**Hand-over after the visit to the hobby importer**

They sell ready-to-run models through shop chains and renegotiate prices every year. They want a radio-controlled 1/10 monster truck with a glow engine and four-wheel drive, delivered assembled but without its shell. Volume is 10,000 a year. It sits in the cheaper half of the middle range, so cost matters a lot, but returns hurt them more.

Fixed by them:
- Engine: .18 two-stroke with recoil starter, 1 kW at 30,000 rpm. Lug holes for M3 on 20 x 35 mm, 7 mm crank nose.
- Shell: 280 mm wheelbase. It sits on 6 mm posts with 1.5 mm clip holes: one pair 34 mm apart, 12 mm behind the front axle, and one pair 52 mm apart over the rear axle.
- Shop spares: wheels for a 12 mm hexagon and M4 nut, standard servos (screws on 48 x 10 mm), four AA cells.

Targets:
- Floor space in the carton 450 x 370 mm.
- At most 2.7 kg with cells, without fuel and shell.
- 55 km/h on the flat. Reverse is not wanted.
- 40 mm clear along the whole centreline, and 40 mm of wheel travel.
- Turns within a 2 m circle.
- At least 65 cc of fuel.
- Lands flat from 0.3 m jumps and survives kerbs at walking pace.
- If the signal is lost or a servo loses power, it must not run away.

It runs in dust, grit and wet grass at 0 to 40 °C, with glow fuel spilt on it and a hot exhaust close by. Owners are teenagers and their parents. They repair it at a kitchen table with screwdrivers and hexagon keys, and expect to replace one broken piece, not a whole assembly.

**Design reasoning**

**What a landing and a jammed wheel ask for**

I size loads on 2.4 kg. A 0.3 m drop stopped within about 33 mm of upward wheel travel averages 9 g. I take 20 g as the peak: 2.4 × 9.81 × 20 / 4 = 120 N per wheel. I use the same 120 N rearward for a kerb.

The engine gives 1,000 W / 3,142 rad/s, about 0.3 N m. At a friction of 1 the tyres slip at 2.4 × 9.81 × 0.06 = 1.4 N m in all, so the full engine torque reaches the drive line only in jolts. I still size for it.

**Clearance rules out solid axles**

A solid axle is cheaper. But with 120 mm tyres its centre is 60 mm up, and a gear case of 22.3 mm radius would leave 37.7 mm, under the 40 asked. So the differentials sit in the chassis at 74 mm, and each wheel hangs on a lower wishbone and an upper link. The lower arm is 83 mm between pins and swings from 9° below standing height to 23° above it in front, 24° behind. That gives 45 mm of travel in front and 47 behind.

**Shafts in the middle, engine to one side**

Belts to both axles would be quiet, but they pick up grit. I run a steel shaft to each axle along the centreline. The engine then stands 31 mm to the right, with the tank ahead of it. Radio box and steering servo balance them on the left.

The base is a 2.5 mm plate of 6061-T6. With the landing load spread between the axles, the moment is 471 N × 280 / 8 = 16.5 N m. Beside the window for the spur gear 96 mm of width remains, so the stress is 16,500 / (96 × 2.5² / 6) = 165 MPa against a yield of 240. A 2 mm plate would reach 258. A moulded nylon floor of equal stiffness would be over 5 mm thick and would carry engine heat badly.

The plate runs 188 mm each way from the middle. That sets the bumpers 4 mm beyond the front tyres and 7 mm beyond the rear ones, so with the wheels straight they meet a wall first. On a plate of 179 mm each way they would end 5 and 2 mm short.

**Gearing for 55 km/h**

A centrifugal clutch drives 17 teeth onto a spur of 61, then 13 onto 38 in each axle: 10.5 to 1. At 30,000 rpm the wheels turn at 2,860 rpm, which on 120 mm tyres is 65 km/h. Any ratio above 12.3 would miss the target. Drive force is 0.3 × 10.5 / 0.06 = 52 N, twice the truck's weight, so a second speed would add only cost.

The spur is acetal, 7 mm wide. It carries 1.08 N m / 24.4 mm = 44 N, about 20 MPa at the tooth root. It is quiet and cheap to replace. Slots under the engine set the mesh. The small steel gears are metal injection moulded and hardened, because cutting bevel teeth costs more at this volume.

**Steering that yields before it breaks**

A 17 mm servo horn turning 32° moves the link 9 mm. That turns a 24 mm arm by 22°, and the knuckles by about 24°. From wheelbase / sine, the outer wheel's circle is then about 1.4 m.

Turning the wheels at a standstill needs about 12 N × 22 mm = 0.26 N m at the kingpins. That is 0.28 at the left bellcrank and 0.2 at the servo, which stalls at 0.6. A sprung vee in the left bellcrank protects the servo's gears. I expect it to give at 0.3 to 0.5 N m at the bellcrank, where a stalled servo would put 0.85; this is to be tested. At the low end that is barely above the standstill load, so on rough tarmac the wheels may lag until the truck rolls. That stays open: the saver needs a stiffer spring, so that it gives well above 0.28 N m but still below 0.85.

**One brake, and two ways to stop a runaway**

A disc on the centre drive brakes all four wheels, where four wheel brakes would multiply parts. Locking the wheels takes 1.4 / 2.92 = 0.48 N m at the disc. At a friction of 0.35 and 11.5 mm radius that is 60 N on the pads. Through the cam (2.2 mm), its lever (20.8 mm) and the horn (16.6 mm) the servo supplies about 0.11 N m. A silicone cushion on the rod keeps the brake from snatching.

If the signal fails, the receiver sets idle and brake. If the servo loses power, a return spring turns its horn back: (24.6 − 17) mm × 0.8 N/mm × 14 mm = 0.085 N m at idle, and more with the throttle open.

**Keeping the exhaust off the fuel**

The gas leaves at 300 to 350 °C. A moulded plastic silencer would be cheaper, but its inlet would run close to gas temperature. I cast it in A380, in two pieces joined by a spigot and two screws. My estimate is 150 to 170 °C at the shell on the move. A silicone coupler joins it to the header under two steel screw clamps, because nylon ties would melt at about 220 °C. The header's 30 mm duct holds it more than 15 mm from the polypropylene tank. The tank is two mouldings welded at the seam and holds about 80 cc to its roof.

**Pieces for 10,000 trucks a year**

Moulds pay at this volume. Arms, hubs, cases and towers are PA6-GF30, which is stiff and stands fuel. Bumpers and their brace are unfilled PA6, which bends further before it breaks. Walls stay thin and even, faces are drafted, and most cross holes are drilled. Milled alloy arms would cost more and stay bent after a crash.

Plate and servo tray are stamped. Shock bodies, caps and collars are turned. Stub axles are headed, because turning a 12 mm lip down to a 4 mm thread wastes most of the bar. Engine, servos, receiver, bearings, ball links and screws are bought.

**Leads and hoses**

Both servo leads enter the radio box through a slit rubber grommet. The switch lead has slack, so the lid lifts off for new cells. One hose carries fuel to the carburettor, and another carries exhaust pressure to the tank.

**Building and mending it**

Differentials and centre drive are built on the bench. The centre drive is screwed down first, then the bellcranks. Each gear case then slides 9 mm along slots in the plate to take in its shaft. Mounts, arms, towers, hubs and shocks follow, then tie rods, braces, engine, tank, radio tray, radio box, bumpers and wheels. To change a wishbone, the owner takes off the bumper and the outer arm mount, then the hinge bolt and the shock screw.

**Check against the brief**

- Carton: met, 412 x 326 mm over bumpers and tyres.
- Mass: met on paper. The estimate is 2.21 kg; adding up the pieces gives nearer 2.4. To be weighed.
- Speed: met by gearing, 65 km/h at rated engine speed. To be run.
- Clearance: met, 48 mm on the centreline and 46 mm under the engine's screw heads beside it.
- Travel: met, 45 mm at the worse axle.
- Turning circle: about 1.4 m by geometry, to be tested with tyre slip.
- Fuel: met, about 80 cc.
- Engine, shell posts, wheels, servos and cells: met at the given sizes.
- Jumps and kerbs: to be tested. In plain bending the plate stays below yield at 20 g, but the notches at its window corners and repeated landings are still to be worked out, as are arms, hubs and pins at 120 N. The springs store only about 1 J of the 7 J in a drop. Oil, tyres and the arms' flex must take the rest.
- Runaway: to be tested. The receiver's failsafe covers a lost signal and the return spring a dead servo, but the spring must still be proved against the servo's gears.
- Dust, wet, fuel and 0 to 40 °C: to be tested, on the hottest day also for the tank's wall beside the silencer. If that softens, a heat shield must go between them.
- Kitchen-table repair: missed in part. The locknuts also need 5.5 and 7 mm spanners, and a tyre is glued to its rim, so the two are replaced together. The carton must carry box spanners of 7 mm for the wheel nuts, which sit deep in the rims, and 8 mm for the glow plug, and flat ones of 5.5 mm, and of 10 and 17 mm for the shocks, at a small cost per truck; they aren't in the parts list yet. Would you accept a wheel with its tyre glued on as one spare piece?
- Cost: not costed. Piece prices and moulds, spread over the yearly 10,000, must be added up before release.

Weak spots: minutes of full throttle at a standstill could overheat the silicone coupler. Hot gas would then escape near the fuel, so before release the coupler must pass such a run. The upper bumper brace bends in a hard hit and leaves the bumper's feet to carry it; if they crack in the kerb test, the brace needs thicker bars. At full lock one front tyre still reaches about 5 mm past the bumper and meets a wall first. The bumper must move forward by more than that, and the carton has room for it.

design.py (build123d, millimetres) builds the pieces and their assembly, and ends with product, the parts list, where each made piece names the folder of its shop programs. Its other words: bodies: what moves as one, the first standing still; joins: how the copies of a body hold; joints: a tree, each at 0 in the pose drawn; stops: copies that meet at the end of a range; loops: pins that close a linkage; couples: gears, screws, belts and cables; followers: pushed along until they touch; rolls: how it runs on the floor; springs: their two ends; cables: drawn only; order: each copy with the way it comes from, and how far; show: about six seconds of the product at work; along: threaded on before the wire is fixed; bends: pressed aside as the other moves; yearly: how many are made in a year; spec: the ratings, loads, sizes and flows of such a product; drives: what moves each axis. Part 1 of 5:

FILE: design.py
"""1/10 nitro 4WD monster truck without its shell. x runs rearward, the left side is -y."""
from contextlib import contextmanager
from copy import deepcopy
from math import acos, atan2, cos, degrees, dist, hypot, pi, radians, sin, sqrt, tan

from build123d import *


# ---- The truck
WHEELBASE, TRACK, AXLE_Z = 280, 270, 60
PLATE_Z, PLATE_T, PLATE_HALF = 51, 2.5, 63  # top face, thickness and half width of the chassis plate
DRIVE_Z = 74  # centre shafts and differentials
DRAFT, PIN_DRAFT, SHUT_OFF = 1, 0.6, 4  # SHUT_OFF: the lean of notches and open ends, where one half of a mould shuts on the other
PILOT, CLEAR, SMALL_PILOT = 2.3, 3.2, 1.7  # holes for 2.9 and 2.2 tapping screws

# ---- Wheels
TYRE_R, TREAD_DEPTH, TYRE_HALF, TREAD_PITCHES = 60, 3, 27, 14
BEAD_R, LIP_R, BEAD_HALF, SPOKE_PAIRS, SPOKE_TURN = 35.8, 38.5, 22.5, 6, 12
HEX_FLATS, HEX_FROM, HEX_TO = 12, 15.5, 20.5  # 12 mm wheel hex, along the stub axle
HUB_BEARINGS, AXLE_PIN, AXLE_THREAD, AXLE_END = (-3, 11), 16.5, 21.5, 30  # a 10 x 15 x 4 bearing on the cup and a 5 x 10 x 4 behind the hex
SHIM, LEAD_IN = (5.05, 7, 0.3), 0.4  # the shim bears on the inner ring of a 5 mm bearing

# ---- Suspension: u points away from the truck's middle, from each axle
INNER_PIN, OUTER_PIN, KINGPIN_Y = (22, 58), (104, 47), 113
INNER_BALL, OUTER_BALL = (23, 92), (103, 81)
ARM_L = dist(INNER_PIN, OUTER_PIN)
ARM_DROP = degrees(atan2(INNER_PIN[1] - OUTER_PIN[1], OUTER_PIN[0] - INNER_PIN[0]))
ARM_HALF, ARM_T, FORK_HALF, HUB_HALF, LUG_HALF = 19, 7, 13, 7, 3
SHOCK_U, SHOCK_RISE, DROOP = 13.5, 3.5, 9
MOUNT_FROM, MOUNT_TO, MOUNT_SCREW_Y = 19.3, 27.3, 11  # arm mounts
TOWER_T, UPSTAND, TOWER_SCREW, TOWER_LEG_SCREW = 5, (-2, 4), (8, 102), (22.5, 83.5)
FRONT = dict(name="front", turn=180, x=-WHEELBASE / 2, tower=UPSTAND[0] - TOWER_T, shock_top=(26, 119), shock_at=51, spacer=7, preload=9, longer=0, collar=22, mount_screw=(16.5, 113.5))
REAR = dict(name="rear", turn=0, x=WHEELBASE / 2, tower=UPSTAND[1], shock_top=(34.5, 133.5), shock_at=62, spacer=8, preload=10.5, longer=9, collar=27, mount_screw=(26, 125))
BALL_D, BALL_L, ROD_END_L, SHOCK_END_L, ROD_GRIP = 6, 7, 17, 11, 8
BUSH_D, BUSH_L, BUSH_HOLE, STEERING_BALL = 4.5, 4, 4.6, (-16, -3)
CASTER, KNUCKLE_HALF, KINGPIN_BUSH_L, KINGPIN_SUNK, KINGPIN_FLOOR = 8, 17, 6, 2, 8.5  # the kingpins lean back for 8.4 of trail
HINGE_HOLE, HINGE_BOLT_L, HINGE_SHANK = 3.05, 31, 24.5

# ---- Shocks, measured down from the top eye
CAP_TOP, CAP_FLOOR, CAP_END, CAP_FLATS = 6.5, 9.5, 14.5, 17
BODY_TOP, BODY_FLOOR, BODY_END, NOSE_END, BODY_BORE = 10.8, 41.7, 43.1, 48, 11
BODY_THREAD, NOSE_THREAD, FINE_PITCH, ROD_GUIDE, NUT_HOLE, CLIP_GROOVE = 14, 8, 0.75, 3.1, 3.2, 2.3
NUT_TOP, NUT_FLOOR, NUT_END, NUT_FLATS, SEAL_BORE, SEAL_DEPTH = 44.3, 49.2, 50.2, 10, 5.6, 3.6
COLLAR_D, COLLAR_T, SEAT_T, PISTON_T, CLIP_T, SPRING_D, SPRING_WIRE = 19, 3, 1.5, 2.5, 0.6, 18.5, 1.3

# ---- Drive line
CROWN_TEETH, PINION_TEETH, BEVEL_MODULE, SIDE_TEETH, SPIDER_TEETH = 38, 13, 1, 16, 10
SPUR_TEETH, BELL_TEETH, MODULE = 61, 17, 0.8
DRUM_R, DRUM_HALF, CASE_WALL, CASE_POST, NOSE_POST, NOSE_U = 20.3, 10.8, 2, (14, 14), (-27, 8.3), -31.5
DIFF_BEARING, PINION_BEARINGS, PINION_END, BRACE_EYE = 11, (21, 27), 38.5, (-22.5, 90)
CROWN_FACE, CROWN_BACK, DIFF_SCREW_R, SIDE_GEAR_FLOOR, SIDE_GEAR_END, DRIVE_FLATS = 5.9, 9.8, 11.4, 4.6, 8.2, 3.6
SOCKET_MOUTH, CUP_BORE, JOURNAL_BORE = 8, 5.02, 5.1
CUP_D, SOCKET_D, SLOT_W, CUP_SLOT_W, CUP_L, CUP_FLOOR, CUP_SCREW, CUP_FLATS, CUP_FLATS_L = 10, 6.2, 2.5, 2.1, 16, 8, 5, 8.6, 4
OUTDRIVE_CUP, OUTDRIVE_FLOOR, OUTDRIVE_STOP, OUTDRIVE_BALL, OUTDRIVE_END, PLUNGE_BORE = 15.3, 16.7, 20.4, 24, 27.5, 4  # the stop leaves a half shaft 1.7 of float
AXLE_MOUTH, AXLE_FLOOR, AXLE_LIP, AXLE_FLARE = -3.8, 2.8, 12, (8.9, 2.3)  # the drive pin lies 3.8 deep; the mouth flares for 35 degrees of the shaft
HALF_BALL, HALF_SOCKET, HALF_NECK, HALF_PIN_L, CROSS_PIN_L = 5.5, 5.7, (2.8, 6.5), 9, 10
BONE_D, CENTRE_CUP, CENTRE_BALL, CENTRE_SHAFT_L, SPUR_SHAFT_HALF = 3.5, 15.5, 26, 72, 22
PINION_SHIM, PINION_FLOAT = PINION_BEARINGS[1] + 4, 0.1  # the cup is set against a shim on the outer bearing, which keeps the pinion from running into the crown wheel
PINION_CUP = PINION_SHIM + SHIM[2] + PINION_FLOAT
HALF_SHAFT_L = round(hypot(KINGPIN_Y - OUTDRIVE_BALL, DRIVE_Z - AXLE_Z), 1)
SPUR_X, SPUR_W, SPUR_HUB, SPUR_PIN, HOUSING_HALF, HOOD_SCREW, HOUSING_FOOT = 1.5, 7, 6.5, -2.5, 13.5, (20.5, 21.5), (10, 8.5)
SPUR_HEX, SPUR_HEX_Z, SPUR_SHOULDER = 12, (-6, 2), 6.6  # a pinned metal hexagon carries the spur
CAM_X, CAM_D, CAM_FOOT, CAM_NOTCH, CAM_TOP, CAM_FLAT, CAM_TURN, LEVER_Z, LEVER_L, LEVER_SKEW = 13.2, 6, 79.6, (81.1, 89.9), 114.2, 1, 22, 110, 20.8, 2.8
PAD_X, PAD_T, PAD_SCREW, PAD_SLEEVE, DISC_X, DISC_T, DISC_D = (15.2, 18.8), 1.2, (13.5, 85.5), (3, 4, 5), 16.5, 2.2, 29  # the pads slide on sleeves, which set 0.2 of play

# ---- Engine
CYLINDER_X, CRANK_Z, BORE, STROKE, CON_ROD = 58, 69, 16.2, 14.25, 25
CRANK_Y = sqrt((MODULE * (SPUR_TEETH + BELL_TEETH) / 2) ** 2 - (DRIVE_Z - CRANK_Z) ** 2)
DECK, HEAD_TOP, HEAD_FINS, HEAD_SCREW_R, ENGINE_LUG, LUG_UNDER = 38, 75, 9, 12, (10, 17.5), -3
CARB_FOOT, CARB_TILT, CARB_SLIDE, CARB_MOUTH, FILTER_FROM, FILTER_L, FILTER_D = -14.5, 30, 26, 40, 44, 22, 31
FLYWHEEL_AT, FLYWHEEL_T, FLYWHEEL_D, PEG_R, SHOE_L, DRUM_BORE, BELL_AT, BELL_TEETH_L, BELL_L = 35, 5, 31, 8.8, 8.6, 25.6, 59.5, 8, 18.8
EXHAUST_AT, EXHAUST_TILT, HEADER_DUCT, HEADER_OUTLET, HEADER_SCREW, SILENCER_D, SILENCER_AT, SILENCER_JOINT, SILENCER_BOSS = (22, 16.5), 40, 30, 20, 10.5, 24, 24, 33, 6.6  # the duct holds the hot silencer 15 or more off the tank

# ---- Tank, steering and radio
TANK, TANK_SEAM, TANK_WALL, FILLER, FILLER_Z, LID_HINGE, TANK_FEET = (-83, -17, 12, 48), 72, 1.5, (-60, 30), 100.2, (-39, 103), ((-87, 41), (-13, 41))
CRANK_POST, POST_L, CRANK_ARM, CRANK_ARM_Z, CRANK_ARM_T, DRAG_Z, PIVOT_HOLE = (-93, 23), 29, 17.5, 73.5, 3, 68.5, 5.1
SAVER_ARM, SAVER_Z, SAVER_D, SAVER_VALLEY, SAVER_FLANK, SAVER_DROP, SAVER_TUBE = 24, (65, 68.5), 13, 66.5, 35, 3.5, 8.3
TRAY_Z, TRAY_T, THROTTLE_SERVO, STEERING_SERVO, SERVO_HOLES, SERVO_EAR = 78, 2, (9, -47), (-45, -32, 61.5), ((-34, 14), 5), 2.5
STEERING_POST_Y, HORN_L, THROTTLE_ARM, BRAKE_ARM, HORN_Z, ROD_Z, BRAKE_ROD_Z = -23, 17, 21, 16.6, (18, 21.5), 103, 107.5
FULL_BRAKE, FULL_THROTTLE, RETURN_ARM, RETURN_EYE = 28, 20, (14, 7), (23, -14)  # eyes of the throttle return spring on the horn and on the rear housing
RADIO_BOX, BOX_SEAM, BOX_TOP, BOX_WALL, AERIAL, SWITCH = (35, 108, -62, -22), 75, 87, 1.5, (101, -46), (78, -27)
BOX_POSTS = ((44, -18.5), (111.5, -31))  # screw columns on the inboard and the rear wall, where a driver passes the throttle rod
BUMPER_X, BUMPER_SCREW, BUMPER_FOOT, BRACE_FOOT = -200.5, (26.5, 89), (182, 12), (46, -6.5)  # the bumpers reach past the tyres

FILLED, TOUGH, ALLOY, WIRE = "PA6-GF30", "PA6", "aluminium 6061-T6", "stainless steel 304"
SHAFT_STEEL, GEAR_STEEL, CASE_STEEL, BOLT_STEEL = "alloy steel 42CrMo4", "alloy steel 42CrMo4", "case-hardening steel 16MnCr5", "bolt steel 23MnB4"
XY, YZ, XZ = Plane.XY, Plane.YZ, Plane.XZ
UP, DOWN, AFT, FORE, RIGHT, LEFT = (Vector(v) for v in ((0, 0, 1), (0, 0, -1), (1, 0, 0), (-1, 0, 0), (0, 1, 0), (0, -1, 0)))
SIDES = (1, -1)


# ---------------------------------------------------------------- sketches and features
def outline(points, r=0):
    """A flat face through points; a third number is that corner's radius, else r."""
    corners = [Vector(*p[:2]) for p in points]
    turn = sum(a.cross(b).Z for a, b in zip(corners, corners[1:] + corners[:1]))
    face = Face(Wire.make_polygon(corners if turn > 0 else corners[::-1]))
    for p, corner in zip(points, corners):
        if radius := (p[2] if len(p) > 2 else r):
            face = face.fillet_2d(radius, [face.vertices().sort_by_distance(corner)[0]])
    return face


def flipped(points):
    return [(-p[0], *p[1:]) for p in reversed(points)]


def both(points):
    """Half an outline, completed about its upright middle line."""
    return points + [p for p in flipped(points) if p[0]]


def box(u0, u1, v0, v1, r=0):
    return outline([(u0, v0), (u1, v0), (u1, v1), (u0, v1)], r)


def disc(d, u=0, v=0):
    return Face(Wire.make_circle(d / 2, Plane((u, v, 0))))


def polar(r, angle, u=0, v=0):
    return u + r * cos(radians(angle)), v + r * sin(radians(angle))


def hexagon(flats):
    return outline([polar(flats / sqrt(3), 60 * k) for k in range(6)])


def strut(a, b, w):
    """A bar with round ends from a to b."""
    a, b = Vector(*a), Vector(*b)
    t = (b - a).normalized() * (w / 2)
    n = Vector(-t.Y, t.X)
    return Face(Wire([Edge.make_line(a - n, b - n), Edge.make_three_point_arc(b - n, b + t, b + n), Edge.make_line(b + n, a + n), Edge.make_three_point_arc(a + n, a - t, a - n)]))


def prism(plane, sketch, start, end, draft=0):
    """The sketch drawn along the plane's normal from start to end, narrowing by the draft."""
    solids = []
    for face in sketch.faces():
        solid = Solid.extrude(face.moved(Location((0, 0, start))), (0, 0, end - start))
        if draft:
            walls = [f for f in solid.faces() if f.bounding_box().size.Z > abs(end - start) / 2]
            solid = solid.draft(walls, Plane((0, 0, start), z_dir=(0, 0, end - start)), draft)
        solids.append(solid.moved(plane.location))
    return solids


def pad(plane, sketch, start, end, draft=DRAFT):
    add(prism(plane, sketch, start, end, draft))


def block(plane, sketch, start, end):
    pad(plane, sketch, start, end, 0)


def slab(plane, sketch, low, high, parting=0):
    """A pad to both sides of the parting, with draft each way."""
    add(prism(plane, sketch, parting, low, DRAFT) + prism(plane, sketch, parting, high, DRAFT))


def pocket(plane, sketch, start, end, draft=DRAFT):
    add(prism(plane, sketch, start, end, draft), mode=Mode.SUBTRACT)


def cylinder(a, b, d, d_end=None):
    way = Vector(b) - Vector(a)
    plane = Plane(a, z_dir=way)
    return Solid.make_cone(d / 2, d_end / 2, way.length, plane) if d_end else Solid.make_cylinder(d / 2, way.length, plane)


def rod(a, b, d, d_end=None):
    add(cylinder(a, b, d, d_end))


def ball(centre, d, pole=UP):
    return Solid.make_sphere(d / 2, Plane(centre, z_dir=pole))


def drill(holes):
    """Each hole is (mouth, floor, diameter)."""
    add([cylinder(*hole) for hole in holes], mode=Mode.SUBTRACT)


def core_pin(mouth, floor, d):
    """A moulded hole, d across at its floor, which widens toward its mouth."""
    return cylinder(floor, mouth, d, d + 2 * dist(mouth, floor) * tan(radians(PIN_DRAFT)))


def cored(holes):
    add([core_pin(*hole) for hole in holes], mode=Mode.SUBTRACT)


def lead_in(mouth, way, d):
    """The chamfer at the mouth of a hole that runs along way."""
    return cylinder(Vector(mouth) - way * 0.1, Vector(mouth) + way * (LEAD_IN + 0.1), d + 2 * LEAD_IN + 0.2, d - 0.2)


def spun(profile, plane=XY):
    """A profile of (radius, height), or its face, turned about the plane's normal."""
    face = outline(profile) if isinstance(profile, list) else profile
    return Solid.revolve(face.moved(XZ.location), 360, Axis.Z).moved(plane.location)


def ring(bore, d, z0, z1):
    return spun([(bore / 2, z0), (d / 2, z0), (d / 2, z1), (bore / 2, z1)])


def around(shape, count, start=0):
    return [deepcopy(shape).rotate(Axis.Z, start + 360 * k / count) for k in range(count)]


def wire_path(points, r):
    """Straights through points, joined by bends of radius r."""
    points, edges = [Vector(p) for p in points], []
    here = points[0]
    for corner, after in zip(points[1:], points[2:]):
        a, b = (corner - here).normalized(), (after - corner).normalized()
        half = radians(a.get_angle(b)) / 2
        start, end = corner - a * r * tan(half), corner + b * r * tan(half)
        edges += [Edge.make_line(here, start)] if (start - here).length > 1e-4 else []
        edges.append(Edge.make_three_point_arc(start, corner + (b - a).normalized() * r * (1 / cos(half) - 1), end))
        here = end
    return Wire(edges + [Edge.make_line(here, points[-1])])


def bent(points, r, d, bore=0):
    path = wire_path(points, r)
    section = (disc(d) - disc(bore) if bore else disc(d)).faces()[0]
    return Solid.sweep(section.moved(Plane(points[0], z_dir=Vector(points[1]) - Vector(points[0])).location), path)


def gap_flank(r, module, shift, backlash, pressure, heights):
    """Points (radius, angle from the gap's middle) on an involute flank of a wheel of pitch radius r."""
    base, angle = r * cos(radians(pressure)), radians(pressure)
    involute = lambda a: tan(a) - a
    half = (pi * module / 4 + backlash / 2 - shift * module * tan(angle)) / r - involute(angle)
    return [(r + h, half + involute(acos(min(1, base / (r + h))))) for h in heights]


def spur_outline(teeth, backlash):
    r = MODULE * teeth / 2
    flank, edges = gap_flank(r, MODULE, 0, backlash, 20, (-1.25 * MODULE, 0, MODULE)), []
    for k in range(teeth):
        here, there = 360 * k / teeth, 360 * (k + 1) / teeth
        rising, falling = [polar(q, here + degrees(a)) for q, a in flank], [polar(q, there - degrees(a)) for q, a in reversed(flank)]
        root = polar(flank[0][0], there + degrees(flank[0][1]))
        edges += [Edge.make_three_point_arc(*rising), Edge.make_line(rising[-1], falling[0]), Edge.make_three_point_arc(*falling), Edge.make_line(falling[-1], root)]
    return Face(Wire(edges))


def bevel_gear(teeth, mate, module, shift, toe, back, front=None):
    """Straight bevel teeth with the cone's apex at the origin; toe is the small end's share of the cone."""
    r, z, cone = module * teeth / 2, module * mate / 2, atan2(teeth, mate)
    on_cone = lambda h, t=0: Vector(r + h * cos(cone), t, z - h * sin(cone))
    high, low, virtual = (0.85 + shift) * module, (shift - 1.1) * module, r / cos(cone)
    tip, root = on_cone(high), on_cone(low)
    front = front or root.Z * toe
    blank = spun([(0, front), (root.X * toe, front), (tip.X * toe, tip.Z * toe), (tip.X, tip.Z), (tip.X + 0.1, back), (0, back)])
    flank = gap_flank(virtual, module, shift, 0.12, 25, (low, shift * module, high + 0.15))
    sides = [[on_cone(q * cos(a) - virtual, s * q * sin(a)) for q, a in flank] for s in SIDES]
    sections = [Wire([Edge.make_three_point_arc(*(p * k for p in sides[0])), Edge.make_three_point_arc(sides[0][2] * k, on_cone(high + 0.5) * k, sides[1][2] * k),
                      Edge.make_three_point_arc(*(p * k for p in sides[1][::-1])), Edge.make_line(sides[1][0] * k, sides[0][0] * k)]) for k in (toe - 0.04, 1.3)]
    add(blank)
    add(around(Solid.make_loft(sections, True), teeth), mode=Mode.SUBTRACT)


def at(origin, z=UP, x=None):
    return Plane(origin, x_dir=x, z_dir=z).location


def point(place, *p):
    return (place * Location(Vector(*p))).position


def heading(place, way):
    return point(place, way) - place.position


# ---------------------------------------------------------------- places that several pieces share
def axle_frame(end):
    return Location((end["x"], 0, 0), (0, 0, end["turn"]))


def hub_frame(end, side):
    return axle_frame(end) * Location((0, side * KINGPIN_Y, AXLE_Z), (0, 0, 90 - 90 * side))


def kingpin_frame(end, side):
    """The hub's frame, leaned back by the caster in front."""
    return hub_frame(end, side) * Rotation(0, -side * CASTER * (end is FRONT), 0)


ENGINE = Location((CYLINDER_X, CRANK_Y, CRANK_Z))
CARB = Location((CARB_FOOT, 0, 0), (0, -CARB_TILT, 0))
EXHAUST = at((0, *EXHAUST_AT), (0, cos(radians(EXHAUST_TILT)), -sin(radians(EXHAUST_TILT))), FORE)
GASKET_T = 0.5
HEADER = ENGINE * EXHAUST * Location((0, 0, GASKET_T))
SILENCER = at(point(HEADER, SILENCER_AT, 0, HEADER_DUCT), FORE, UP)
SILENCER_FOOT = (SILENCER.position.X - SILENCER_JOINT + SILENCER_BOSS / 2, 57)
CARB_BALL = Vector(THROTTLE_SERVO[0] + THROTTLE_ARM - 0.7, 10, ROD_Z)  # midway across the swivel's arc
THROTTLE_POSTS = [(THROTTLE_SERVO[0] + x, THROTTLE_SERVO[1]) for x in SERVO_HOLES[0]]
THROTTLE_FOOT = 5.7
STEERING_POSTS = [(STEERING_SERVO[0] + x, STEERING_POST_Y) for x in SERVO_HOLES[0]]
CASE_FEET = [(u * CASE_POST[0], y * CASE_POST[1]) for u in SIDES for y in SIDES]
MOUNT_U = (MOUNT_FROM + MOUNT_TO) / 2
CHASSIS_SCREWS = {
    **{end["name"] + " case": [(end["x"] + u, y) for u, y in CASE_FEET] for end in (FRONT, REAR)},
    **{f"{end['name']} mount {u}": [tuple(point(axle_frame(end), u * MOUNT_U, s * MOUNT_SCREW_Y, 0))[:2] for s in SIDES] for end in (FRONT, REAR) for u in SIDES},
    "housing": [(SPUR_X + u * HOUSING_FOOT[0], s * HOUSING_FOOT[1]) for u in SIDES for s in SIDES],
    "front bumper": [(-BUMPER_FOOT[0], s * BUMPER_FOOT[1]) for s in SIDES], "rear bumper": [(BUMPER_FOOT[0], s * BUMPER_FOOT[1]) for s in SIDES],
    "brace": [BRACE_FOOT], "tank": list(TANK_FEET), "box": list(BOX_POSTS),
    "throttle": [(x, y + s * THROTTLE_FOOT) for x, y in THROTTLE_POSTS for s in SIDES], "steering": STEERING_POSTS}
ENGINE_SCREWS = [(CYLINDER_X + u * ENGINE_LUG[0], CRANK_Y + s * ENGINE_LUG[1]) for s in SIDES for u in SIDES]
PEG, CASE_PEG_Y, CASE_SLIDE = (3, 2), 6, 9  # moulded pegs find holes in the plate; a gear case slides on its pegs to take in the centre shaft
TANK_PEGS, BOX_PEGS = [(-72, 30), (-28, 30)], [(45, -52), (98, -52)]
POST_SCREWS = [(CRANK_POST[0], s * CRANK_POST[1]) for s in SIDES]


def shock_ends(end, lift=0, side=1):
    """Top and bottom ball of a shock, with the wishbone raised by lift degrees."""
    y, z = polar(SHOCK_RISE, 90 + lift - ARM_DROP, *polar(end["shock_at"], lift - ARM_DROP, *INNER_PIN))
    return Vector(end["tower"] + TOWER_T + end["spacer"] + BALL_L / 2, side * end["shock_top"][0], end["shock_top"][1]), Vector(SHOCK_U, side * y, z)


def shock_length(end, lift=0):
    top, bottom = shock_ends(end, lift)
    return (top - bottom).length


def bump(end):
    """The lift at which the spring seat meets the seal nut."""
    shut = NUT_END + end["longer"] + SEAT_T + SHOCK_END_L
    return max(k / 20 for k in range(800) if shock_length(end, k / 20) >= shut)


# ---------------------------------------------------------------- chassis
PLATE_OUTLINE = [(-188, 21, 5), (-175, 26, 5), (-112, 26, 10), (-70, PLATE_HALF, 12), (107, PLATE_HALF, 3), (119, 26, 3), (175, 26, 5), (188, 21, 5)]
PLATE_OUTLINE = PLATE_OUTLINE + [(x, -y, r) for x, y, r in reversed(PLATE_OUTLINE)]
PLATE_WINDOWS = [[(-4, -15, 2), (7, -15, 2), (7, 15, 2), (-4, 15, 2)], [(15, 20, 2), (26, 20, 2), (26, 42, 2), (15, 42, 2)]]  # under spur and flywheel
PLATE_HOLES = [(p, 5.6) for places in CHASSIS_SCREWS.values() for p in places] + [(p, 6.8) for p in [*POST_SCREWS, SILENCER_FOOT]]  # with their countersinks
ENGINE_SLOTS = [((x, y - 0.8), (x, y + 0.8)) for x, y in ENGINE_SCREWS]  # set the mesh of bell and spur
PEG_SLOTS = [tuple(tuple(point(axle_frame(end), u, s * CASE_PEG_Y, 0))[:2] for u in (0, CASE_SLIDE)) for end in (FRONT, REAR) for s in SIDES]
PLATE_HOLE_D, PEG_HOLE, PLATE_CHAMFER = 3.4, PEG[0] + 0.2, 0.3


def pegs(points, root, face):
    """From root down through the plate's face, each with a lead-in."""
    r, tip = PEG[0] / 2, face - PEG[1]
    add([spun([(0, root), (r, root), (r - 0.05, tip + LEAD_IN), (r - 0.05 - LEAD_IN, tip), (0, tip)], Plane((*p, 0))) for p in points])


def make_chassis_plate():
    with BuildPart() as part:
        block(XY, outline(PLATE_OUTLINE) - [outline(w) for w in PLATE_WINDOWS], 0, PLATE_T)
        pocket(XY, Sketch([*(strut(a, b, PEG_HOLE) for a, b in PEG_SLOTS), *(disc(PEG_HOLE, *p) for p in TANK_PEGS + BOX_PEGS)]), 0, PLATE_T, 0)
        chamfer(part.faces().filter_by(Axis.Z).edges(), PLATE_CHAMFER)
        pocket(XY, Sketch([strut(a, b, PLATE_HOLE_D) for a, b in ENGINE_SLOTS]), 0, PLATE_T, 0)
        add([spun([(0, 0), (sink / 2, 0), (PLATE_HOLE_D / 2, (sink - PLATE_HOLE_D) / 2), (PLATE_HOLE_D / 2, PLATE_T), (0, PLATE_T)], Plane((*p, 0))) for p, sink in PLATE_HOLES], mode=Mode.SUBTRACT)
    return part.part


TRAY_OUTLINE = [(-85, -17, 3), (-22, -17, 3), (-13, -31, 3), (28, -31, 2), (28, -61.5, 4), (-29.5, -61.5, 3), (-29.5, -37, 4), (-79, -37, 3), (-85, -29, 3)]
TRAY_WINDOW = [(THROTTLE_SERVO[0] + x, THROTTLE_SERVO[1] + y, 1) for x, y in ((-30.3, -10.3), (10.3, -10.3), (10.3, 10.3), (-30.3, 10.3))]
TRAY_SLOTS, TRAY_SLOT_W = [((-71, y), (-39, y)) for y in (STEERING_POST_Y, -30.5)], 3
TRAY_SINK = 5.6
TRAY_HOLES = STEERING_POSTS + [(x, y + s * SERVO_HOLES[1]) for x, y in THROTTLE_POSTS for s in SIDES]


def make_servo_tray():
    with BuildPart() as part:
        block(XY, outline(TRAY_OUTLINE) - [outline(TRAY_WINDOW), *(strut(a, b, TRAY_SLOT_W) for a, b in TRAY_SLOTS), *(disc(CLEAR, *p) for p in TRAY_HOLES)], 0, TRAY_T)
        add([cylinder((*p, TRAY_T), (*p, TRAY_T - (TRAY_SINK - CLEAR) / 2), TRAY_SINK, CLEAR) for p in STEERING_POSTS], mode=Mode.SUBTRACT)
    return part.part


POST_H = TRAY_Z - TRAY_T - PLATE_Z
LEAD_WAY = (5.4, 11)  # for the lead and strain relief in the end of a standard servo
THROTTLE_POST_HOLES = [((0, s * THROTTLE_FOOT, 0), (0, s * THROTTLE_FOOT, 9), PILOT) for s in SIDES] + [((0, s * SERVO_HOLES[1], POST_H), (0, s * SERVO_HOLES[1], POST_H - 10), PILOT) for s in SIDES]


def make_throttle_post():
    w, h = LEAD_WAY
    with BuildPart() as part:
        slab(YZ, outline(both([(w / 2, h, 2), (w / 2, 0, 0.5), (8.7, 0, 1), (8.7, POST_H, 1)])), -3.4, 3.4)
        for s in SIDES:
            pocket(YZ, box(-2.2, 2.2, h + 2, POST_H - 2, 0.8), s * 3.4, s)
        drill(THROTTLE_POST_HOLES)
    return part.part


STEERING_POST_FACE = STEERING_SERVO[1] - STEERING_POST_Y
STEERING_POST_HOLES = [((0, 0, 0), (0, 0, 8), PILOT), ((0, 0, POST_H), (0, 0, POST_H - 8), PILOT)]
STEERING_POST_HOLES += [((0, STEERING_POST_FACE, z), (0, -1.7, z), PILOT) for z in (STEERING_SERVO[2] - PLATE_Z + s * SERVO_HOLES[1] for s in SIDES)]


def make_steering_post():
    with BuildPart() as part:
        slab(YZ, box(STEERING_POST_FACE, 3.4, 0, POST_H, 1) - box(-7, 1.4, 8.8, 12.6, 1) - box(-7, -3, 18.5, POST_H - 2, 1), -3.4, 3.4)
        drill(STEERING_POST_HOLES)
    return part.part


FRONT_BRACE_HOLES = POST_SCREWS + [(FRONT["x"] - NOSE_POST[0], s * NOSE_POST[1]) for s in SIDES]


def make_front_brace():
    half = [(0, -85, 30), (20, -87, 0), (29, -87, 4), (29, -98.5, 4), (11.5, -98.5, 7), (11.5, -116.3, 2), (5.2, -116.3, 1), (5.2, -107.5, 2)]
    with BuildPart() as part:
        pad(XY, outline([(x, y, r) for y, x, r in both(half)]), 0, 3)
        for s in SIDES:
            pocket(XY, outline([(-89, s * 2), (-90, s * 16), (-95.5, s * 14), (-104, s * 2)], 1), 3, 2)
        cored([((*p, 3), (*p, 0), CLEAR) for p in FRONT_BRACE_HOLES])
    return part.part


BRACE_TOP = (REAR["x"] + BRACE_EYE[0], BRACE_EYE[1])
REAR_BRACE_HOLE = ((BRACE_FOOT[0], 0, PLATE_Z), (BRACE_FOOT[0], 0, PLATE_Z + 8), PILOT)


def make_rear_brace():
    x, z = BRACE_TOP
    arch = [(BRACE_FOOT[0] - 4.5, PLATE_Z, 0), (BRACE_FOOT[0] + 4.5, PLATE_Z, 0), (52, 61, 8), (72, 81, 30), (x - 6, z - 4.4, 0), (x + 4.4, z - 4.4, 4), (x + 4.4, z + 4.4, 4), (70, 89, 34), (43, 63, 8)]
    with BuildPart() as part:
        slab(XZ, outline(arch), -3.5, 3.5)
        for s in SIDES:
            pocket(XZ, outline([(50, 64, 0.5), (71.5, 83, 30), (x - 6, z - 2.4, 0.8), (x - 6, z + 1.6, 0.8), (70.5, 87, 32), (47.5, 64.5, 0.5)]), s * 3.5, s * 1.2)
        cored([((x, s * 3.5, z), (x, 0, z), CLEAR) for s in SIDES])
        drill([REAR_BRACE_HOLE])
    return part.part


# ---------------------------------------------------------------- bumpers
TUBE_D, LOW_RAIL, TOP_RAIL, RAIL_KNEE, RAIL_TIP = 5.6, 96, 110.5, 58, (5, 72)
SKID_BACK = [(0, 125), (0, 71), (12.5, 54), (12.5, 30)]  # the plate's rear face, from the bumper's plane
BUMPER_HOLES = [((-BUMPER_FOOT[0] - BUMPER_X, s * BUMPER_FOOT[1], PLATE_Z), (-BUMPER_FOOT[0] - BUMPER_X, s * BUMPER_FOOT[1], PLATE_Z + 7.5), PILOT) for s in SIDES]
BUMPER_GATE = (0, 0, TOP_RAIL + TUBE_D / 2 + 0.15)
BUMPER_FLANGE = [(34.6, 71.8), (43.5, 82.8), (43.5, 92), (41, 92), (41, 83.7), (32.6, 73.4)]


def make_front_bumper():
    face = both([(27, PLATE_Z), (35, 70, 4), (44, 82, 4), (44, LOW_RAIL)])
    windows = [[(-16, 87.5), (16, 87.5), (0, 78)], [(3.5, 74.5), (20, 84.5), (20, 69), (17, 65.5)], [(-3.5, 74.5), (-20, 84.5), (-20, 69), (-17, 65.5)], [(0, 71), (13, 62.5), (-13, 62.5)]]
    with BuildPart() as part:
        pad(YZ, outline(face) - [outline(w, 0.8) for w in windows] - [disc(5, s * 35.5, 86.5) for s in SIDES], 14, -4, PIN_DRAFT)
        add(prism(XZ, outline([(0, 100), (0, 71), (12.5, 54), (12.5, PLATE_Z), (10.5, PLATE_Z), (-3.5, 70), (-3.5, 100)]), -50, 50), mode=Mode.INTERSECT)
        pad(YZ, box(-24, 24, PLATE_Z, PLATE_Z + 2.8), 12, 23.5)
        for s in SIDES:  # a flange behind each edge
            pad(YZ, outline([(s * y, z) for y, z in BUMPER_FLANGE], 0.5), -1, 6)
        for s in SIDES:
            pad(YZ, box(s * BUMPER_FOOT[1] - 2.7, s * BUMPER_FOOT[1] + 2.7, PLATE_Z + 1, PLATE_Z + 9), 7.5, 22.5)
            knee, tip, corner = (0, s * RAIL_KNEE, LOW_RAIL), (RAIL_TIP[0], s * RAIL_TIP[1], LOW_RAIL), (0, s * 47, TOP_RAIL)
            add([ball(knee, TUBE_D + 0.2, RIGHT), ball(tip, TUBE_D + 0.2, RIGHT), ball(corner, TUBE_D + 0.2, RIGHT)])
            rod(knee, tip, TUBE_D - 0.2)
            rod(corner, knee, TUBE_D - 0.4)
            rod((0, s * 24, TOP_RAIL), (0, s * 38, LOW_RAIL), TUBE_D - 0.6)
        rod((0, -RAIL_KNEE, LOW_RAIL), (0, RAIL_KNEE, LOW_RAIL), TUBE_D)
        rod((0, -47, TOP_RAIL), (0, 47, TOP_RAIL), TUBE_D)
        rod((0, 0, LOW_RAIL), (0, 0, TOP_RAIL), TUBE_D - 0.6)
        rod((0, 0, TOP_RAIL), BUMPER_GATE, 3)  # flat for the gate
        for s in SIDES:
            y, z = s * BUMPER_SCREW[0], BUMPER_SCREW[1]
            cored([((-4, y, z), (-1.6, y, z), 6), ((-2, y, z), (0.1, y, z), CLEAR)])
            cored([((4, s * BUMPER_FOOT[1], PLATE_Z + 4.5), (13.5, s * BUMPER_FOOT[1], PLATE_Z + 4.5), 2.4)])  # cores the foot
        drill(BUMPER_HOLES)
    return part.part


BRACE_BACK, BRACE_KNEE = FRONT["x"] - UPSTAND[1] - BUMPER_X, 24
BUMPER_BRACE_HOLES = [((0, s * BUMPER_SCREW[0], BUMPER_SCREW[1]), (9, s * BUMPER_SCREW[0], BUMPER_SCREW[1]), PILOT) for s in SIDES]
BUMPER_BRACE_HOLES += [((BRACE_BACK, s * TOWER_SCREW[0], TOWER_SCREW[1]), (BRACE_BACK - 9, s * TOWER_SCREW[0], TOWER_SCREW[1]), PILOT) for s in SIDES]


def make_bumper_brace():
    with BuildPart() as part:
        for s in SIDES:
            high, low = Vector(BRACE_KNEE, s * TOWER_SCREW[0], TOWER_SCREW[1]), Vector(BRACE_KNEE, s * BUMPER_SCREW[0], BUMPER_SCREW[1])
            add([ball(high, TUBE_D - 0.1, AFT), ball(low, TUBE_D - 0.1, AFT)])
            rod(high, (BRACE_BACK, high.Y, high.Z), TUBE_D - 0.4)
            rod(low, (0, low.Y, low.Z), TUBE_D - 0.4)
            rod(high, low, 4.6)
        rod((BRACE_KNEE, -TOWER_SCREW[0], TOWER_SCREW[1]), (BRACE_KNEE, TOWER_SCREW[0], TOWER_SCREW[1]), 4.2)
        for mouth, floor, _ in BUMPER_BRACE_HOLES:  # bosses
            rod(mouth, floor, 6)
        drill(BUMPER_BRACE_HOLES)
    return part.part


def make_rear_bumper():
    frame = both([(22, -5, 2), (22, 6, 3), (38, 17, 3), (36, 25, 4)])
    windows = [(1.5, 5.5), (18, 6.5), (34, 19), (33, 22), (1.5, 22)], [(15.5, -2), (19, -2), (19, 3), (15.5, 3)]
    with BuildPart() as part:
        pad(XY, outline(frame) - [outline(w, 1) for half in windows for w in (half, flipped(half))] - box(-8.5, 8.5, -2, 2.5, 1), 0, 7.5)
        cored([((s * BUMPER_FOOT[1], 0, 7.5), (s * BUMPER_FOOT[1], 0, 0), PILOT) for s in SIDES])
    return part.part


# ---------------------------------------------------------------- gear cases: the origin is the differential's middle
def case_room(side):
    """What the upper or the lower half encloses: crown wheel, pinion and their bearings. Its three open ends lean."""
    across = [(0, 18), (6.6, 18), (6.6, DIFF_BEARING + 4), (7.5, DIFF_BEARING + 4), (7.5, DRUM_HALF + 0.15), (DRUM_R, DRUM_HALF - 0.15)]
    first, second = PINION_BEARINGS
    along = [(0, 15), (8.3, 15), (8.3, first - 0.3), (5, first - 0.2), (5, first + 4), (4.2, first + 4), (4.2, second), (5, second), (5, 34), (0, 34)]
    room = spun(across + [(r, -y) for r, y in reversed(across)], Plane((0, 0, 0), AFT, RIGHT)) + spun(along, Plane((0, 0, 0), RIGHT, FORE))
    return room & prism(XY, box(-33, 25, -17.5, 17.5), -side, side * 25, SHUT_OFF)[0]


def case_shell(side):
    r, half = DRUM_R + CASE_WALL, DRUM_HALF + CASE_WALL
    across = [(0, 16.5), (9.3, 16.3), (9.8, half + 0.2), (r, half - 0.2, 1.5)]
    add(spun(across + [(p[0], -p[1], *p[2:]) for p in reversed(across)], Plane((0, 0, 0), AFT, RIGHT)))
    add(spun([(0, 15), (10.2, 15), (10.2, 22.4), (7.3, 23.4), (7.3, -NOSE_U - 0.4), (0, -NOSE_U - 0.3)], Plane((0, 0, 0), RIGHT, FORE)))
    split(bisect_by=XY, keep=Keep.TOP if side > 0 else Keep.BOTTOM)


NOSE_SCREWS = [(NOSE_POST[0], s * NOSE_POST[1]) for s in SIDES]
CASE_POST_H, NOSE_POST_H = 20, PLATE_Z + POST_L - DRIVE_Z


def make_lower_gear_case():
    depth = PLATE_Z - DRIVE_Z
    with BuildPart() as part:
        case_shell(-1)
        for p in CASE_FEET:
            pad(XY, disc(7.2, *p), 0, depth)
        for p in NOSE_SCREWS:
            pad(XY, disc(6.2, *p), 0, -9)
        pegs([(0, s * CASE_PEG_Y) for s in SIDES], depth + 1.5, depth)
        add(case_room(-1), mode=Mode.SUBTRACT)
        cored([((*p, 0), (*p, -12.6), PILOT) for p in CASE_FEET] + [((*p, depth), (*p, depth + 8.5), PILOT) for p in CASE_FEET] + [((*p, 0), (*p, -8), PILOT) for p in NOSE_SCREWS])
    return part.part


TOWER_SCREWS = [(s * y, z) for y, z in (TOWER_SCREW, TOWER_LEG_SCREW) for s in SIDES]
UPPER_CASE_HOLES = [((UPSTAND[1] + 1, y, z - DRIVE_Z), (UPSTAND[0] - 1, y, z - DRIVE_Z), CLEAR) for y, z in TOWER_SCREWS]
UPPER_CASE_HOLES += [((BRACE_EYE[0], -4, BRACE_EYE[1] - DRIVE_Z), (BRACE_EYE[0], 4, BRACE_EYE[1] - DRIVE_Z), PILOT)]


WING_TIP, WING_UNDER, WING_TOP = 26.5, 6, [(30, 12.8), (18, 12.8), (12, 21), (10, 21)]  # carries a leg of the tower, over the outdrive


def make_upper_gear_case():
    with BuildPart() as part:
        case_shell(1)
        for p in CASE_FEET:
            pad(XY, disc(7.2, *p), 0, CASE_POST_H)
        for p in NOSE_SCREWS:
            pad(XY, disc(6.2, *p), 0, NOSE_POST_H)
        pad(XY, box(*UPSTAND, -12, 12, 1), DRUM_R + 0.5, TOWER_SCREW[1] - DRIVE_Z + 4, PIN_DRAFT)
        for s in SIDES:
            wing = prism(XY, box(*UPSTAND, s * 11, s * WING_TIP, 1), WING_UNDER, 22, PIN_DRAFT)[0]
            add(wing & prism(YZ, outline([(s * y, z) for y, z in ((10, 0), (30, 0), *WING_TOP)]), -5, 5)[0])
        pad(XY, box(BRACE_EYE[0] - 4, -9, -3, 3, 1), 5, BRACE_EYE[1] - DRIVE_Z + 4, PIN_DRAFT)
        add(case_room(1), mode=Mode.SUBTRACT)
        cored([((*p, CASE_POST_H), (*p, 0), 3) for p in CASE_FEET] + [((*p, NOSE_POST_H), (*p, 0), 3) for p in NOSE_SCREWS])
        drill(UPPER_CASE_HOLES)
    return part.part


HINGE_PIN_L = 50
ARM_MOUNT_HOLES = [((0, s * MOUNT_SCREW_Y, PLATE_Z), (0, s * MOUNT_SCREW_Y, PLATE_Z + 8.5), PILOT) for s in SIDES]


def make_arm_mount():
    half, y, z = (MOUNT_TO - MOUNT_FROM) / 2, *INNER_PIN
    with BuildPart() as part:
        slab(YZ, outline(both([(y + 2.5, PLATE_Z, 1), (y + 4.5, z, 4), (y + 3, z + 4.4, 2.5)])) - box(-7, 7, PLATE_Z + 2.5, z + 2, 1.5) - [box(s * 16.2 - 1.5, s * 16.2 + 1.5, PLATE_Z + 2.5, z + 2, 1) for s in SIDES], -half, half)
        cored([((-half, s * y, z), (HINGE_PIN_L / 2 + 0.2 - MOUNT_U, s * y, z), HINGE_HOLE) for s in SIDES])
        add([lead_in((-half, s * y, z), AFT, HINGE_HOLE) for s in SIDES], mode=Mode.SUBTRACT)
        drill(ARM_MOUNT_HOLES)
    return part.part


# ---------------------------------------------------------------- towers and body mounts
TOWER_FOOT, SHOCK_BOLT_L, LOCKNUT_H = 80, 25, 4


def shock_boss(end):
    """Its height makes the shock's bolt end flush with the locknut."""
    return SHOCK_BOLT_L - BALL_L - end["spacer"] - TOWER_T - LOCKNUT_H


def tower(end, half, windows, spare, panel):
    """panel: a sunk field between the ribs, on both faces."""
    with BuildPart() as part:
        pad(YZ, outline(both(half)) - [outline(w, 0.8) for one in windows for w in (one, flipped(one))], TOWER_T, 0)
        for field in (panel, flipped(panel)):
            pocket(YZ, outline(field, 0.8), 0, 1)
            pocket(YZ, outline(field, 0.8), TOWER_T, TOWER_T - 1)
        for s in SIDES:
            top, pilots = (s * end["shock_top"][0], end["shock_top"][1]), [(s * y, z) for y, z in (INNER_BALL, end["mount_screw"])]
            pad(YZ, disc(7.4, *top), 1, -shock_boss(end))
            for p in pilots:  # two diameters of thread
                pad(YZ, disc(6.2, *p), TOWER_T, TOWER_T + 1)
            cored([((-3, *p), (TOWER_T, *p), CLEAR) for p in (top, *((s * y, z) for y, z in spare))] + [((0, *p), (TOWER_T + 1, *p), PILOT) for p in pilots])
        cored([((-3, *p), (TOWER_T, *p), CLEAR) for p in TOWER_SCREWS])
    return part.part


def make_front_tower():
    half = [(0, 109.5, 40), (27, 124.5, 4), (38, 122.5, 4), (36.5, 113.5, 3), (27.5, 105, 10), (27.5, TOWER_FOOT, 3), (18, TOWER_FOOT, 2), (18, 88, 1), (13.8, 97, 1)]
    return tower(FRONT, half, [[(13, 100), (23.5, 98), (23.5, 107), (13, 106)], [(1.5, 105), (4, 106.5), (11, 107.5), (11, 112), (1.5, 109.5)]], [(33, 118.5)], [(20.5, 109), (25, 109), (31, 114.5), (29, 115.5), (21.5, 113.5)])


def make_rear_tower():
    half = [(0, 118, 50), (31, 139, 4), (41, 138, 4), (40, 128, 3), (29.5, 117, 12), (29.5, TOWER_FOOT, 3), (18, TOWER_FOOT, 2), (18, 88, 1), (13.8, 97, 1)]
    return tower(REAR, half, [[(15, 99), (25.5, 98), (25.5, 116), (15, 106)], [(1.5, 107), (10, 108), (20, 118.5), (17, 122), (1.5, 116)]], [(20.5, 126)], [(29, 119.5), (38, 128.8), (30.5, 128.3)])


MOUNT_HALF, BODY_POST_D, FRONT_POSTS, REAR_POSTS = 3.5, 6, (17, 123, 148, 7), (26, 138, 157, 0)  # y, foot, top, lean

def body_mount(end, y, foot, top, lean):
    screw_y, screw_z = end["mount_screw"]
    half = [(y + 3.6, foot, 0.5), (y + 3.6, screw_z - 4, 3), (y - 4, screw_z - 4, 3), (y - 4, foot - 5.5, 2)]
    with BuildPart() as part:
        slab(YZ, outline(both(half)), -MOUNT_HALF, MOUNT_HALF)
        for s in SIDES:
            pocket(YZ, outline(both([(y + 1.8, foot - 1.6), (y + 1.8, screw_z + 3.2), (y - 2.2, screw_z + 3.2), (y - 2.2, foot - 4)]), 0.6), s * MOUNT_HALF, s * 1.2)
            along = lambda h: (h * tan(radians(lean)), s * y, foot + h)
            rod((0, s * y, foot - 0.6), (0, s * y, foot + 0.8), 7.6, 9.6)
            rod(along(0), along(top - foot - 3), BODY_POST_D)
            add(ball(along(top - foot - 3), BODY_POST_D + 0.04))
            cored([(Vector(along(h)) + AFT * x * 4, along(h), 1.5) for h in range(6, top - foot - 3, 4) for x in SIDES])
            cored([((x * 4, s * screw_y, screw_z), (0, s * screw_y, screw_z), CLEAR) for x in SIDES])
    return part.part


def make_front_body_mount():
    return body_mount(FRONT, *FRONT_POSTS)


def make_rear_body_mount():
    return body_mount(REAR, *REAR_POSTS)


# ---------------------------------------------------------------- wishbones and hubs
def wishbone_holes(end, hand):
    s = end["shock_at"]
    holes = [((x * 20, 0, 0), (x * 9, 0, 0), CLEAR) for x in SIDES] + [((x * 14, ARM_L, 0), (x * 6, ARM_L, 0), HINGE_HOLE) for x in SIDES]
    return holes + [((hand * 21, s, SHOCK_RISE), (hand * SHOCK_U, s, SHOCK_RISE), 3), ((hand * SHOCK_U, s, SHOCK_RISE), (hand * 3.6, s, SHOCK_RISE), PILOT)]


def wishbone(end, hand):
    """x runs along the inner pin, y out to the hub; hand is the side of the shock."""
    s, root, fork, slot = end["shock_at"], ARM_HALF - 0.2, FORK_HALF - 0.2, (SHOCK_U - BALL_L / 2, SHOCK_U + BALL_L / 2)
    slot_from = 42.5 if end is FRONT else s - 6.5
    rim = [(-root, 0), (-root, 9, 3), (-fork, 70, 3), (-fork, ARM_L), (-7.5, ARM_L), (-7.5, ARM_L - 8, 1), (7.5, ARM_L - 8, 1), (7.5, ARM_L), (fork, ARM_L), (fork, ARM_L - 4.5, 2),
           (20, s + 8, 3), (20, 12, 3), (root, 7, 3), (root, 0), (10.3, 0), (10.3, 6, 1), (-10.3, 6, 1), (-10.3, 0)]
    windows = [[(-13, 9.5), (14, 9.5), (0.5, 21)], [(-15.4, 12), (-2.2, 23.4), (-13.4, 34)], [(16.8, 11.5), (16.8, 36), (3, 23.4)], [(0.4, 26), (15.5, 39.5), (-12.8, 39.5)],
               [(-12.4, 42.5), (2, 42.5), (2, ARM_L - 11), (-9.6, ARM_L - 11)], [(slot[0], slot_from), (slot[1], slot_from), (slot[1], s + 5.8), (slot[0], s + 5.8)]]
    windows += [[(5, s + 9), (15, s + 9), (12.4, ARM_L - 15), (5, ARM_L - 15)]] if end is FRONT else [[(5, 42.5), (slot[1], 42.5), (slot[1], s - 9.5), (5, s - 9.5)]]
    with BuildPart() as part:
        slab(XY, outline(rim) - [outline(w, 0.8) for w in windows], -ARM_T / 2, ARM_T / 2)
        for x in SIDES:
            rod((x * 10, 0, 0), (x * ARM_HALF, 0, 0), 7.6)
            rod((x * (HUB_HALF + 0.2), ARM_L, 0), (x * FORK_HALF, ARM_L, 0), 7.6)
        for x0, x1 in ((3, slot[0] - 0.02), (slot[1] + 0.02, 19.9)):  # ears for the shock's ball
            block(YZ, outline([(s - 4.6, 1), (s + 4.6, 1), (s + 3, 7, 2.8), (s - 3, 7, 2.8)]), x0, x1)
        pocket(XY, box(4, 8, s - 6.5, s + 6, 0.8), -ARM_T / 2, 0)
        for z in SIDES:
            pocket(XY, disc(2.8, 14.8, 6.4) + disc(2.8, -14.8, 6.4) + outline([(4, ARM_L - 13), (14.5, ARM_L - 13), (12.6, ARM_L - 10), (4, ARM_L - 10)], 0.8), z * ARM_T / 2, z * 0.8)
        drill(wishbone_holes(end, 1))
        if hand < 0:
            mirror(about=YZ, mode=Mode.REPLACE)
    return part.part


def make_front_left_wishbone():
    return wishbone(FRONT, 1)


def make_front_right_wishbone():
    return wishbone(FRONT, -1)


def make_rear_left_wishbone():
    return wishbone(REAR, -1)


def make_rear_right_wishbone():
    return wishbone(REAR, 1)


HUB_PIN, HUB_BALL = ((y - KINGPIN_Y, z - AXLE_Z) for y, z in (OUTER_PIN, OUTER_BALL))
KINGPIN_HEAD = KNUCKLE_HALF - KINGPIN_SUNK + KINGPIN_BUSH_L
EAR, HUB_END = (KNUCKLE_HALF + 0.2, KINGPIN_HEAD - 0.2), HUB_BEARINGS[1] + 4
HUB_BORE = [(0, -14), (8.1, -14), (7.5 + LEAD_IN, HUB_BEARINGS[0] - LEAD_IN), (7.5, HUB_BEARINGS[0]), (7.5, HUB_BEARINGS[0] + 4), (6.8, HUB_BEARINGS[0] + 4), (5.5, 5.5), (4.3, 8), (4.2, HUB_BEARINGS[1] - 0.5), (4.2, HUB_BEARINGS[1]),
            (5, HUB_BEARINGS[1]), (5, HUB_END - LEAD_IN), (5 + 2 * LEAD_IN, HUB_END + LEAD_IN), (0, HUB_END + LEAD_IN)]
HUB_NOSE = [(9.7, 2.5), (7.2, 8), (7, HUB_END - 0.1), (0, HUB_END)]
OUTWARD, HUB_WINDOW = Plane((0, 0, 0), AFT, RIGHT), (4.2, 6.8)


def hub_eye(root):
    y, z = HUB_BALL
    slab(YZ, outline([(y - 2.8, root), (y + 5, root), (y + 3.6, z + 3.8, 3.2), (y - 3.6, z + 3.8, 3.2)]), -LUG_HALF, LUG_HALF)
    cored([((s * 12, y, z), (0, y, z), PILOT) for s in SIDES])


def hinge_bore(place=Location()):
    """Reamed, with a lead-in at each end."""
    r = HINGE_HOLE / 2
    half = [(r, HUB_HALF - LEAD_IN), (r + 2 * LEAD_IN, HUB_HALF + LEAD_IN), (0, HUB_HALF + LEAD_IN)]
    return place * spun([(x, -z) for x, z in reversed(half)] + half, Plane((0, *HUB_PIN), z_dir=AFT))


KINGPIN_HOLES = [((0, 0, s * (EAR[1] + 1)), (0, 0, s * (EAR[0] - 1)), BUSH_HOLE) for s in SIDES]


def level(hand):
    """The hinge pin's frame, in a C-hub whose z is the kingpin."""
    return Rotation(0, hand * CASTER, 0)


def hub_window(hand):
    return [level(hand) * prism(XZ, box(-HUB_WINDOW[0], HUB_WINDOW[0], -HUB_WINDOW[1], HUB_WINDOW[1], 2), 40, 6, PIN_DRAFT)[0]]


def c_hub(hand):
    """z is the kingpin; the hinge pin and the cheeks lie askew to it by the caster."""
    y, back = HUB_PIN[0], HUB_PIN[0] - 4.4
    rim = [(back, -EAR[1], 5), (4.8, -EAR[1], 1), (4.8, -EAR[0], 1), (y + 4.4, -EAR[0], 0), (y + 4.4, -11.5, 2), (y + 0.3, -7.5, 1), (y + 0.3, 12, 2), (y + 4.2, EAR[0], 0), (4.8, EAR[0], 1), (4.8, EAR[1], 1), (back, EAR[1], 2)]
    with BuildPart() as part:
        slab(YZ, outline(rim), -HUB_HALF - 4, HUB_HALF + 4)
        add(level(hand) * prism(YZ, box(-20, 10, -30, 30), -HUB_HALF, HUB_HALF)[0], mode=Mode.INTERSECT)
        pocket(YZ, box(back - 3, y + 4, HUB_BALL[1] - 5.5, 30, 4), -hand * 12, -hand * (LUG_HALF - 0.1))  # room for the upper link
        hub_eye(EAR[0] + 1)
        cored([((s * 12, *p), (s, *p), 2) for s in SIDES for p in ((y + 1.5, 2.6 - EAR[1]), (y - 0.8, EAR[0] - 1))])  # against sinking
        add([*hub_window(hand), hinge_bore(level(hand))], mode=Mode.SUBTRACT)
        drill(KINGPIN_HOLES)
    return part.part


def make_left_c_hub():
    return c_hub(1)


def make_right_c_hub():
    return c_hub(-1)


def make_knuckle():
    mouth = HUB_BEARINGS[0] - LEAD_IN
    with BuildPart() as part:
        add(spun([(0, mouth - 1), (9.5, mouth - 0.9), *HUB_NOSE], OUTWARD))
        slab(XY, disc(8.2), -KNUCKLE_HALF, KNUCKLE_HALF)
        slab(XY, outline([(-6.5, -1.5), (-6.5, 8), (-14, 0.6, 3), (-19.4, 0.6, 3), (-19.4, -6.4, 3), (-13.2, -6.4, 3), (-12, -1.5, 2)]), -LUG_HALF, LUG_HALF)
        add(spun(HUB_BORE, OUTWARD), mode=Mode.SUBTRACT)
        drill([((0, 0, s * KNUCKLE_HALF), (0, 0, s * (KNUCKLE_HALF - KINGPIN_SUNK)), BUSH_D) for s in SIDES])  # the bush takes the shear, and the screw only holds it
        cored([((0, 0, s * KNUCKLE_HALF), (0, 0, s * KINGPIN_FLOOR), PILOT) for s in SIDES] + [((*STEERING_BALL, s * 3), (*STEERING_BALL, 0), PILOT) for s in SIDES])
    return part.part


def make_rear_hub():
    y, z = HUB_PIN
    with BuildPart() as part:
        slab(YZ, outline([(y - 3.8, z - 4, 3.5), (y + 3.8, z - 4, 3.5), (y + 4.2, -4), (y - 3.8, -4)]), -HUB_HALF, HUB_HALF)
        add(spun([(0, -13.1), (10.1, -13), *HUB_NOSE], OUTWARD))
        slab(YZ, outline([(y + 2, z - 2), (12, -6), (12, 6), (y + 2, 17)]), -1.2, 1.2)
        hub_eye(7)
        add([spun(HUB_BORE, OUTWARD), hinge_bore()], mode=Mode.SUBTRACT)
    return part.part


HINGE_BOLT, HINGE_KEY = [(1.65, 1.65), (2.4, 1.2), (2.85, 0.4), (2.85, 0), (1.5, 0), (1.5, -HINGE_BOLT_L)], (2, 1.1)


def make_hinge_bolt():  # its plain shank spans the hub and both eyes of the wishbone
    with BuildPart() as part:
        shaft(HINGE_BOLT)
        pocket(XY, hexagon(HINGE_KEY[0]), HINGE_BOLT[0][1], HINGE_BOLT[0][1] - HINGE_KEY[1], 0)
    return part.part


# ---------------------------------------------------------------- wheels: z points outward from the tyre's middle
def tyre_section(grow, bead):
    """The tyre's section with its carcass grown by so much, closed along the bead's radius."""
    r, w = TYRE_R - TREAD_DEPTH + grow, TYRE_HALF + grow
    shoulder, cheek, flank, heel = (r - 2.3 - grow * 0.1, 17 + grow * 0.4), (r - 5.5 - grow * 0.3, w - 3.2 - grow * 0.2), (45, w), (LIP_R + 0.3 - grow * 0.8, 24.4 + grow * 0.7)
    belly, other = (41.8 - grow * 0.4, w - 0.6), lambda p: (p[0], -p[1])
    foot = [heel, (heel[0], bead), (BEAD_R, bead)]
    edges = [Edge.make_three_point_arc(other(shoulder), (r, 0), shoulder), Edge.make_line(foot[-1], other(foot[-1]))]
    for side in (lambda p: p, other):
        edges += [Edge.make_three_point_arc(*map(side, arc)) for arc in ((shoulder, cheek, flank), (flank, belly, heel))] + [Edge.make_line(side(a), side(b)) for a, b in zip(foot, foot[1:])]
    return Face(Wire(edges))


TYRE_WALL, BEAD_W = 2, 3
CHEVRON = [(-11, 0.5), (-5.5, 0.5), (0.5, 6, 1.5), (5.5, 0.5), (11, 0.5), (11, 3), (1, 12.5, 3.5), (-11, 4)]
HORSESHOE = [(-6.5, 22.5), (-6, 10, 5), (6, 10, 5), (6, 22.5), (2.4, 22.5), (2.2, 14.2, 2), (-2.2, 14.2, 2), (-2.9, 22.5)]
STUD, SIDE_LUG, SIDE_LUG_EYE = ((0, 17.4), (0, 20.8), 4.2), [(43.5, -1), (43.5, 1), (51, 4.6), (51, -4.6)], [(45.8, 0), (49.8, 2.2), (49.8, -2.2)]
LUG_BANDS = [[(55.9, 0), (TYRE_R, 0), (59.2, 13), (54.7, 13)], [(55.8, 9), (59.8, 9), (58.1, 17), (54.6, 23.5), (50.6, 23.5), (53.6, 17)], [(43, 26), (43, 28), (47.5, 28), (51.5, 25.6), (51.5, 22.6), (47, 25.6)]]  # crown, shoulder, side


def make_tyre():
    pitch, lugs = 360 / TREAD_PITCHES, []
    tread = [spun(band) for band in LUG_BANDS]
    for sketch, band, turn in ((outline(CHEVRON), tread[0], 0), (outline(HORSESHOE), tread[1], pitch / 2), (strut(*STUD), tread[1], 0)):
        lugs.append((prism(YZ, sketch, 48, TYRE_R + 1)[0] & band.rotate(Axis.Z, 180)).solids()[0].rotate(Axis.Z, turn))
    lugs.append((prism(XY, outline(SIDE_LUG) - outline(SIDE_LUG_EYE), 21, TYRE_HALF + 3)[0] & tread[2].rotate(Axis.Z, 180)).solids()[0])
    lugs += [lug.rotate(Axis.X, 180).rotate(Axis.Z, pitch / 2) for lug in lugs]
    with BuildPart() as part:
        add(spun(tyre_section(0, BEAD_HALF) - tyre_section(-TYRE_WALL, BEAD_HALF - BEAD_W)).rotate(Axis.Z, pitch / 4))
        add([one for lug in lugs for one in around(lug, TREAD_PITCHES)], clean=False)
    return part.part


def make_tyre_insert():
    with BuildPart() as part:
        add(spun([(BEAD_R + 0.1, 0), (BEAD_R + 0.6, 19, 3), (52.2, 19, 4), (54.7, 0), (52.2, -19, 4), (BEAD_R + 0.6, -19, 3)]))
    return part.part


WHEEL_AT, RIM_HALF, HUB_FACE = TRACK / 2 - KINGPIN_Y, 25, 1.5
RIM_INSIDE = [(34.2, -RIM_HALF), (33.6, 17.5), (9.6, -4.5), (9.4, HEX_FROM + 0.6 - WHEEL_AT)]
VENT_D, VENT_Z = 2, -12  # the glued tyre breathes through two holes in the barrel
RIM_VENTS = [((s * (BEAD_R + 1), 0, VENT_Z), (s * (BEAD_R - 3), 0, VENT_Z), VENT_D) for s in SIDES]
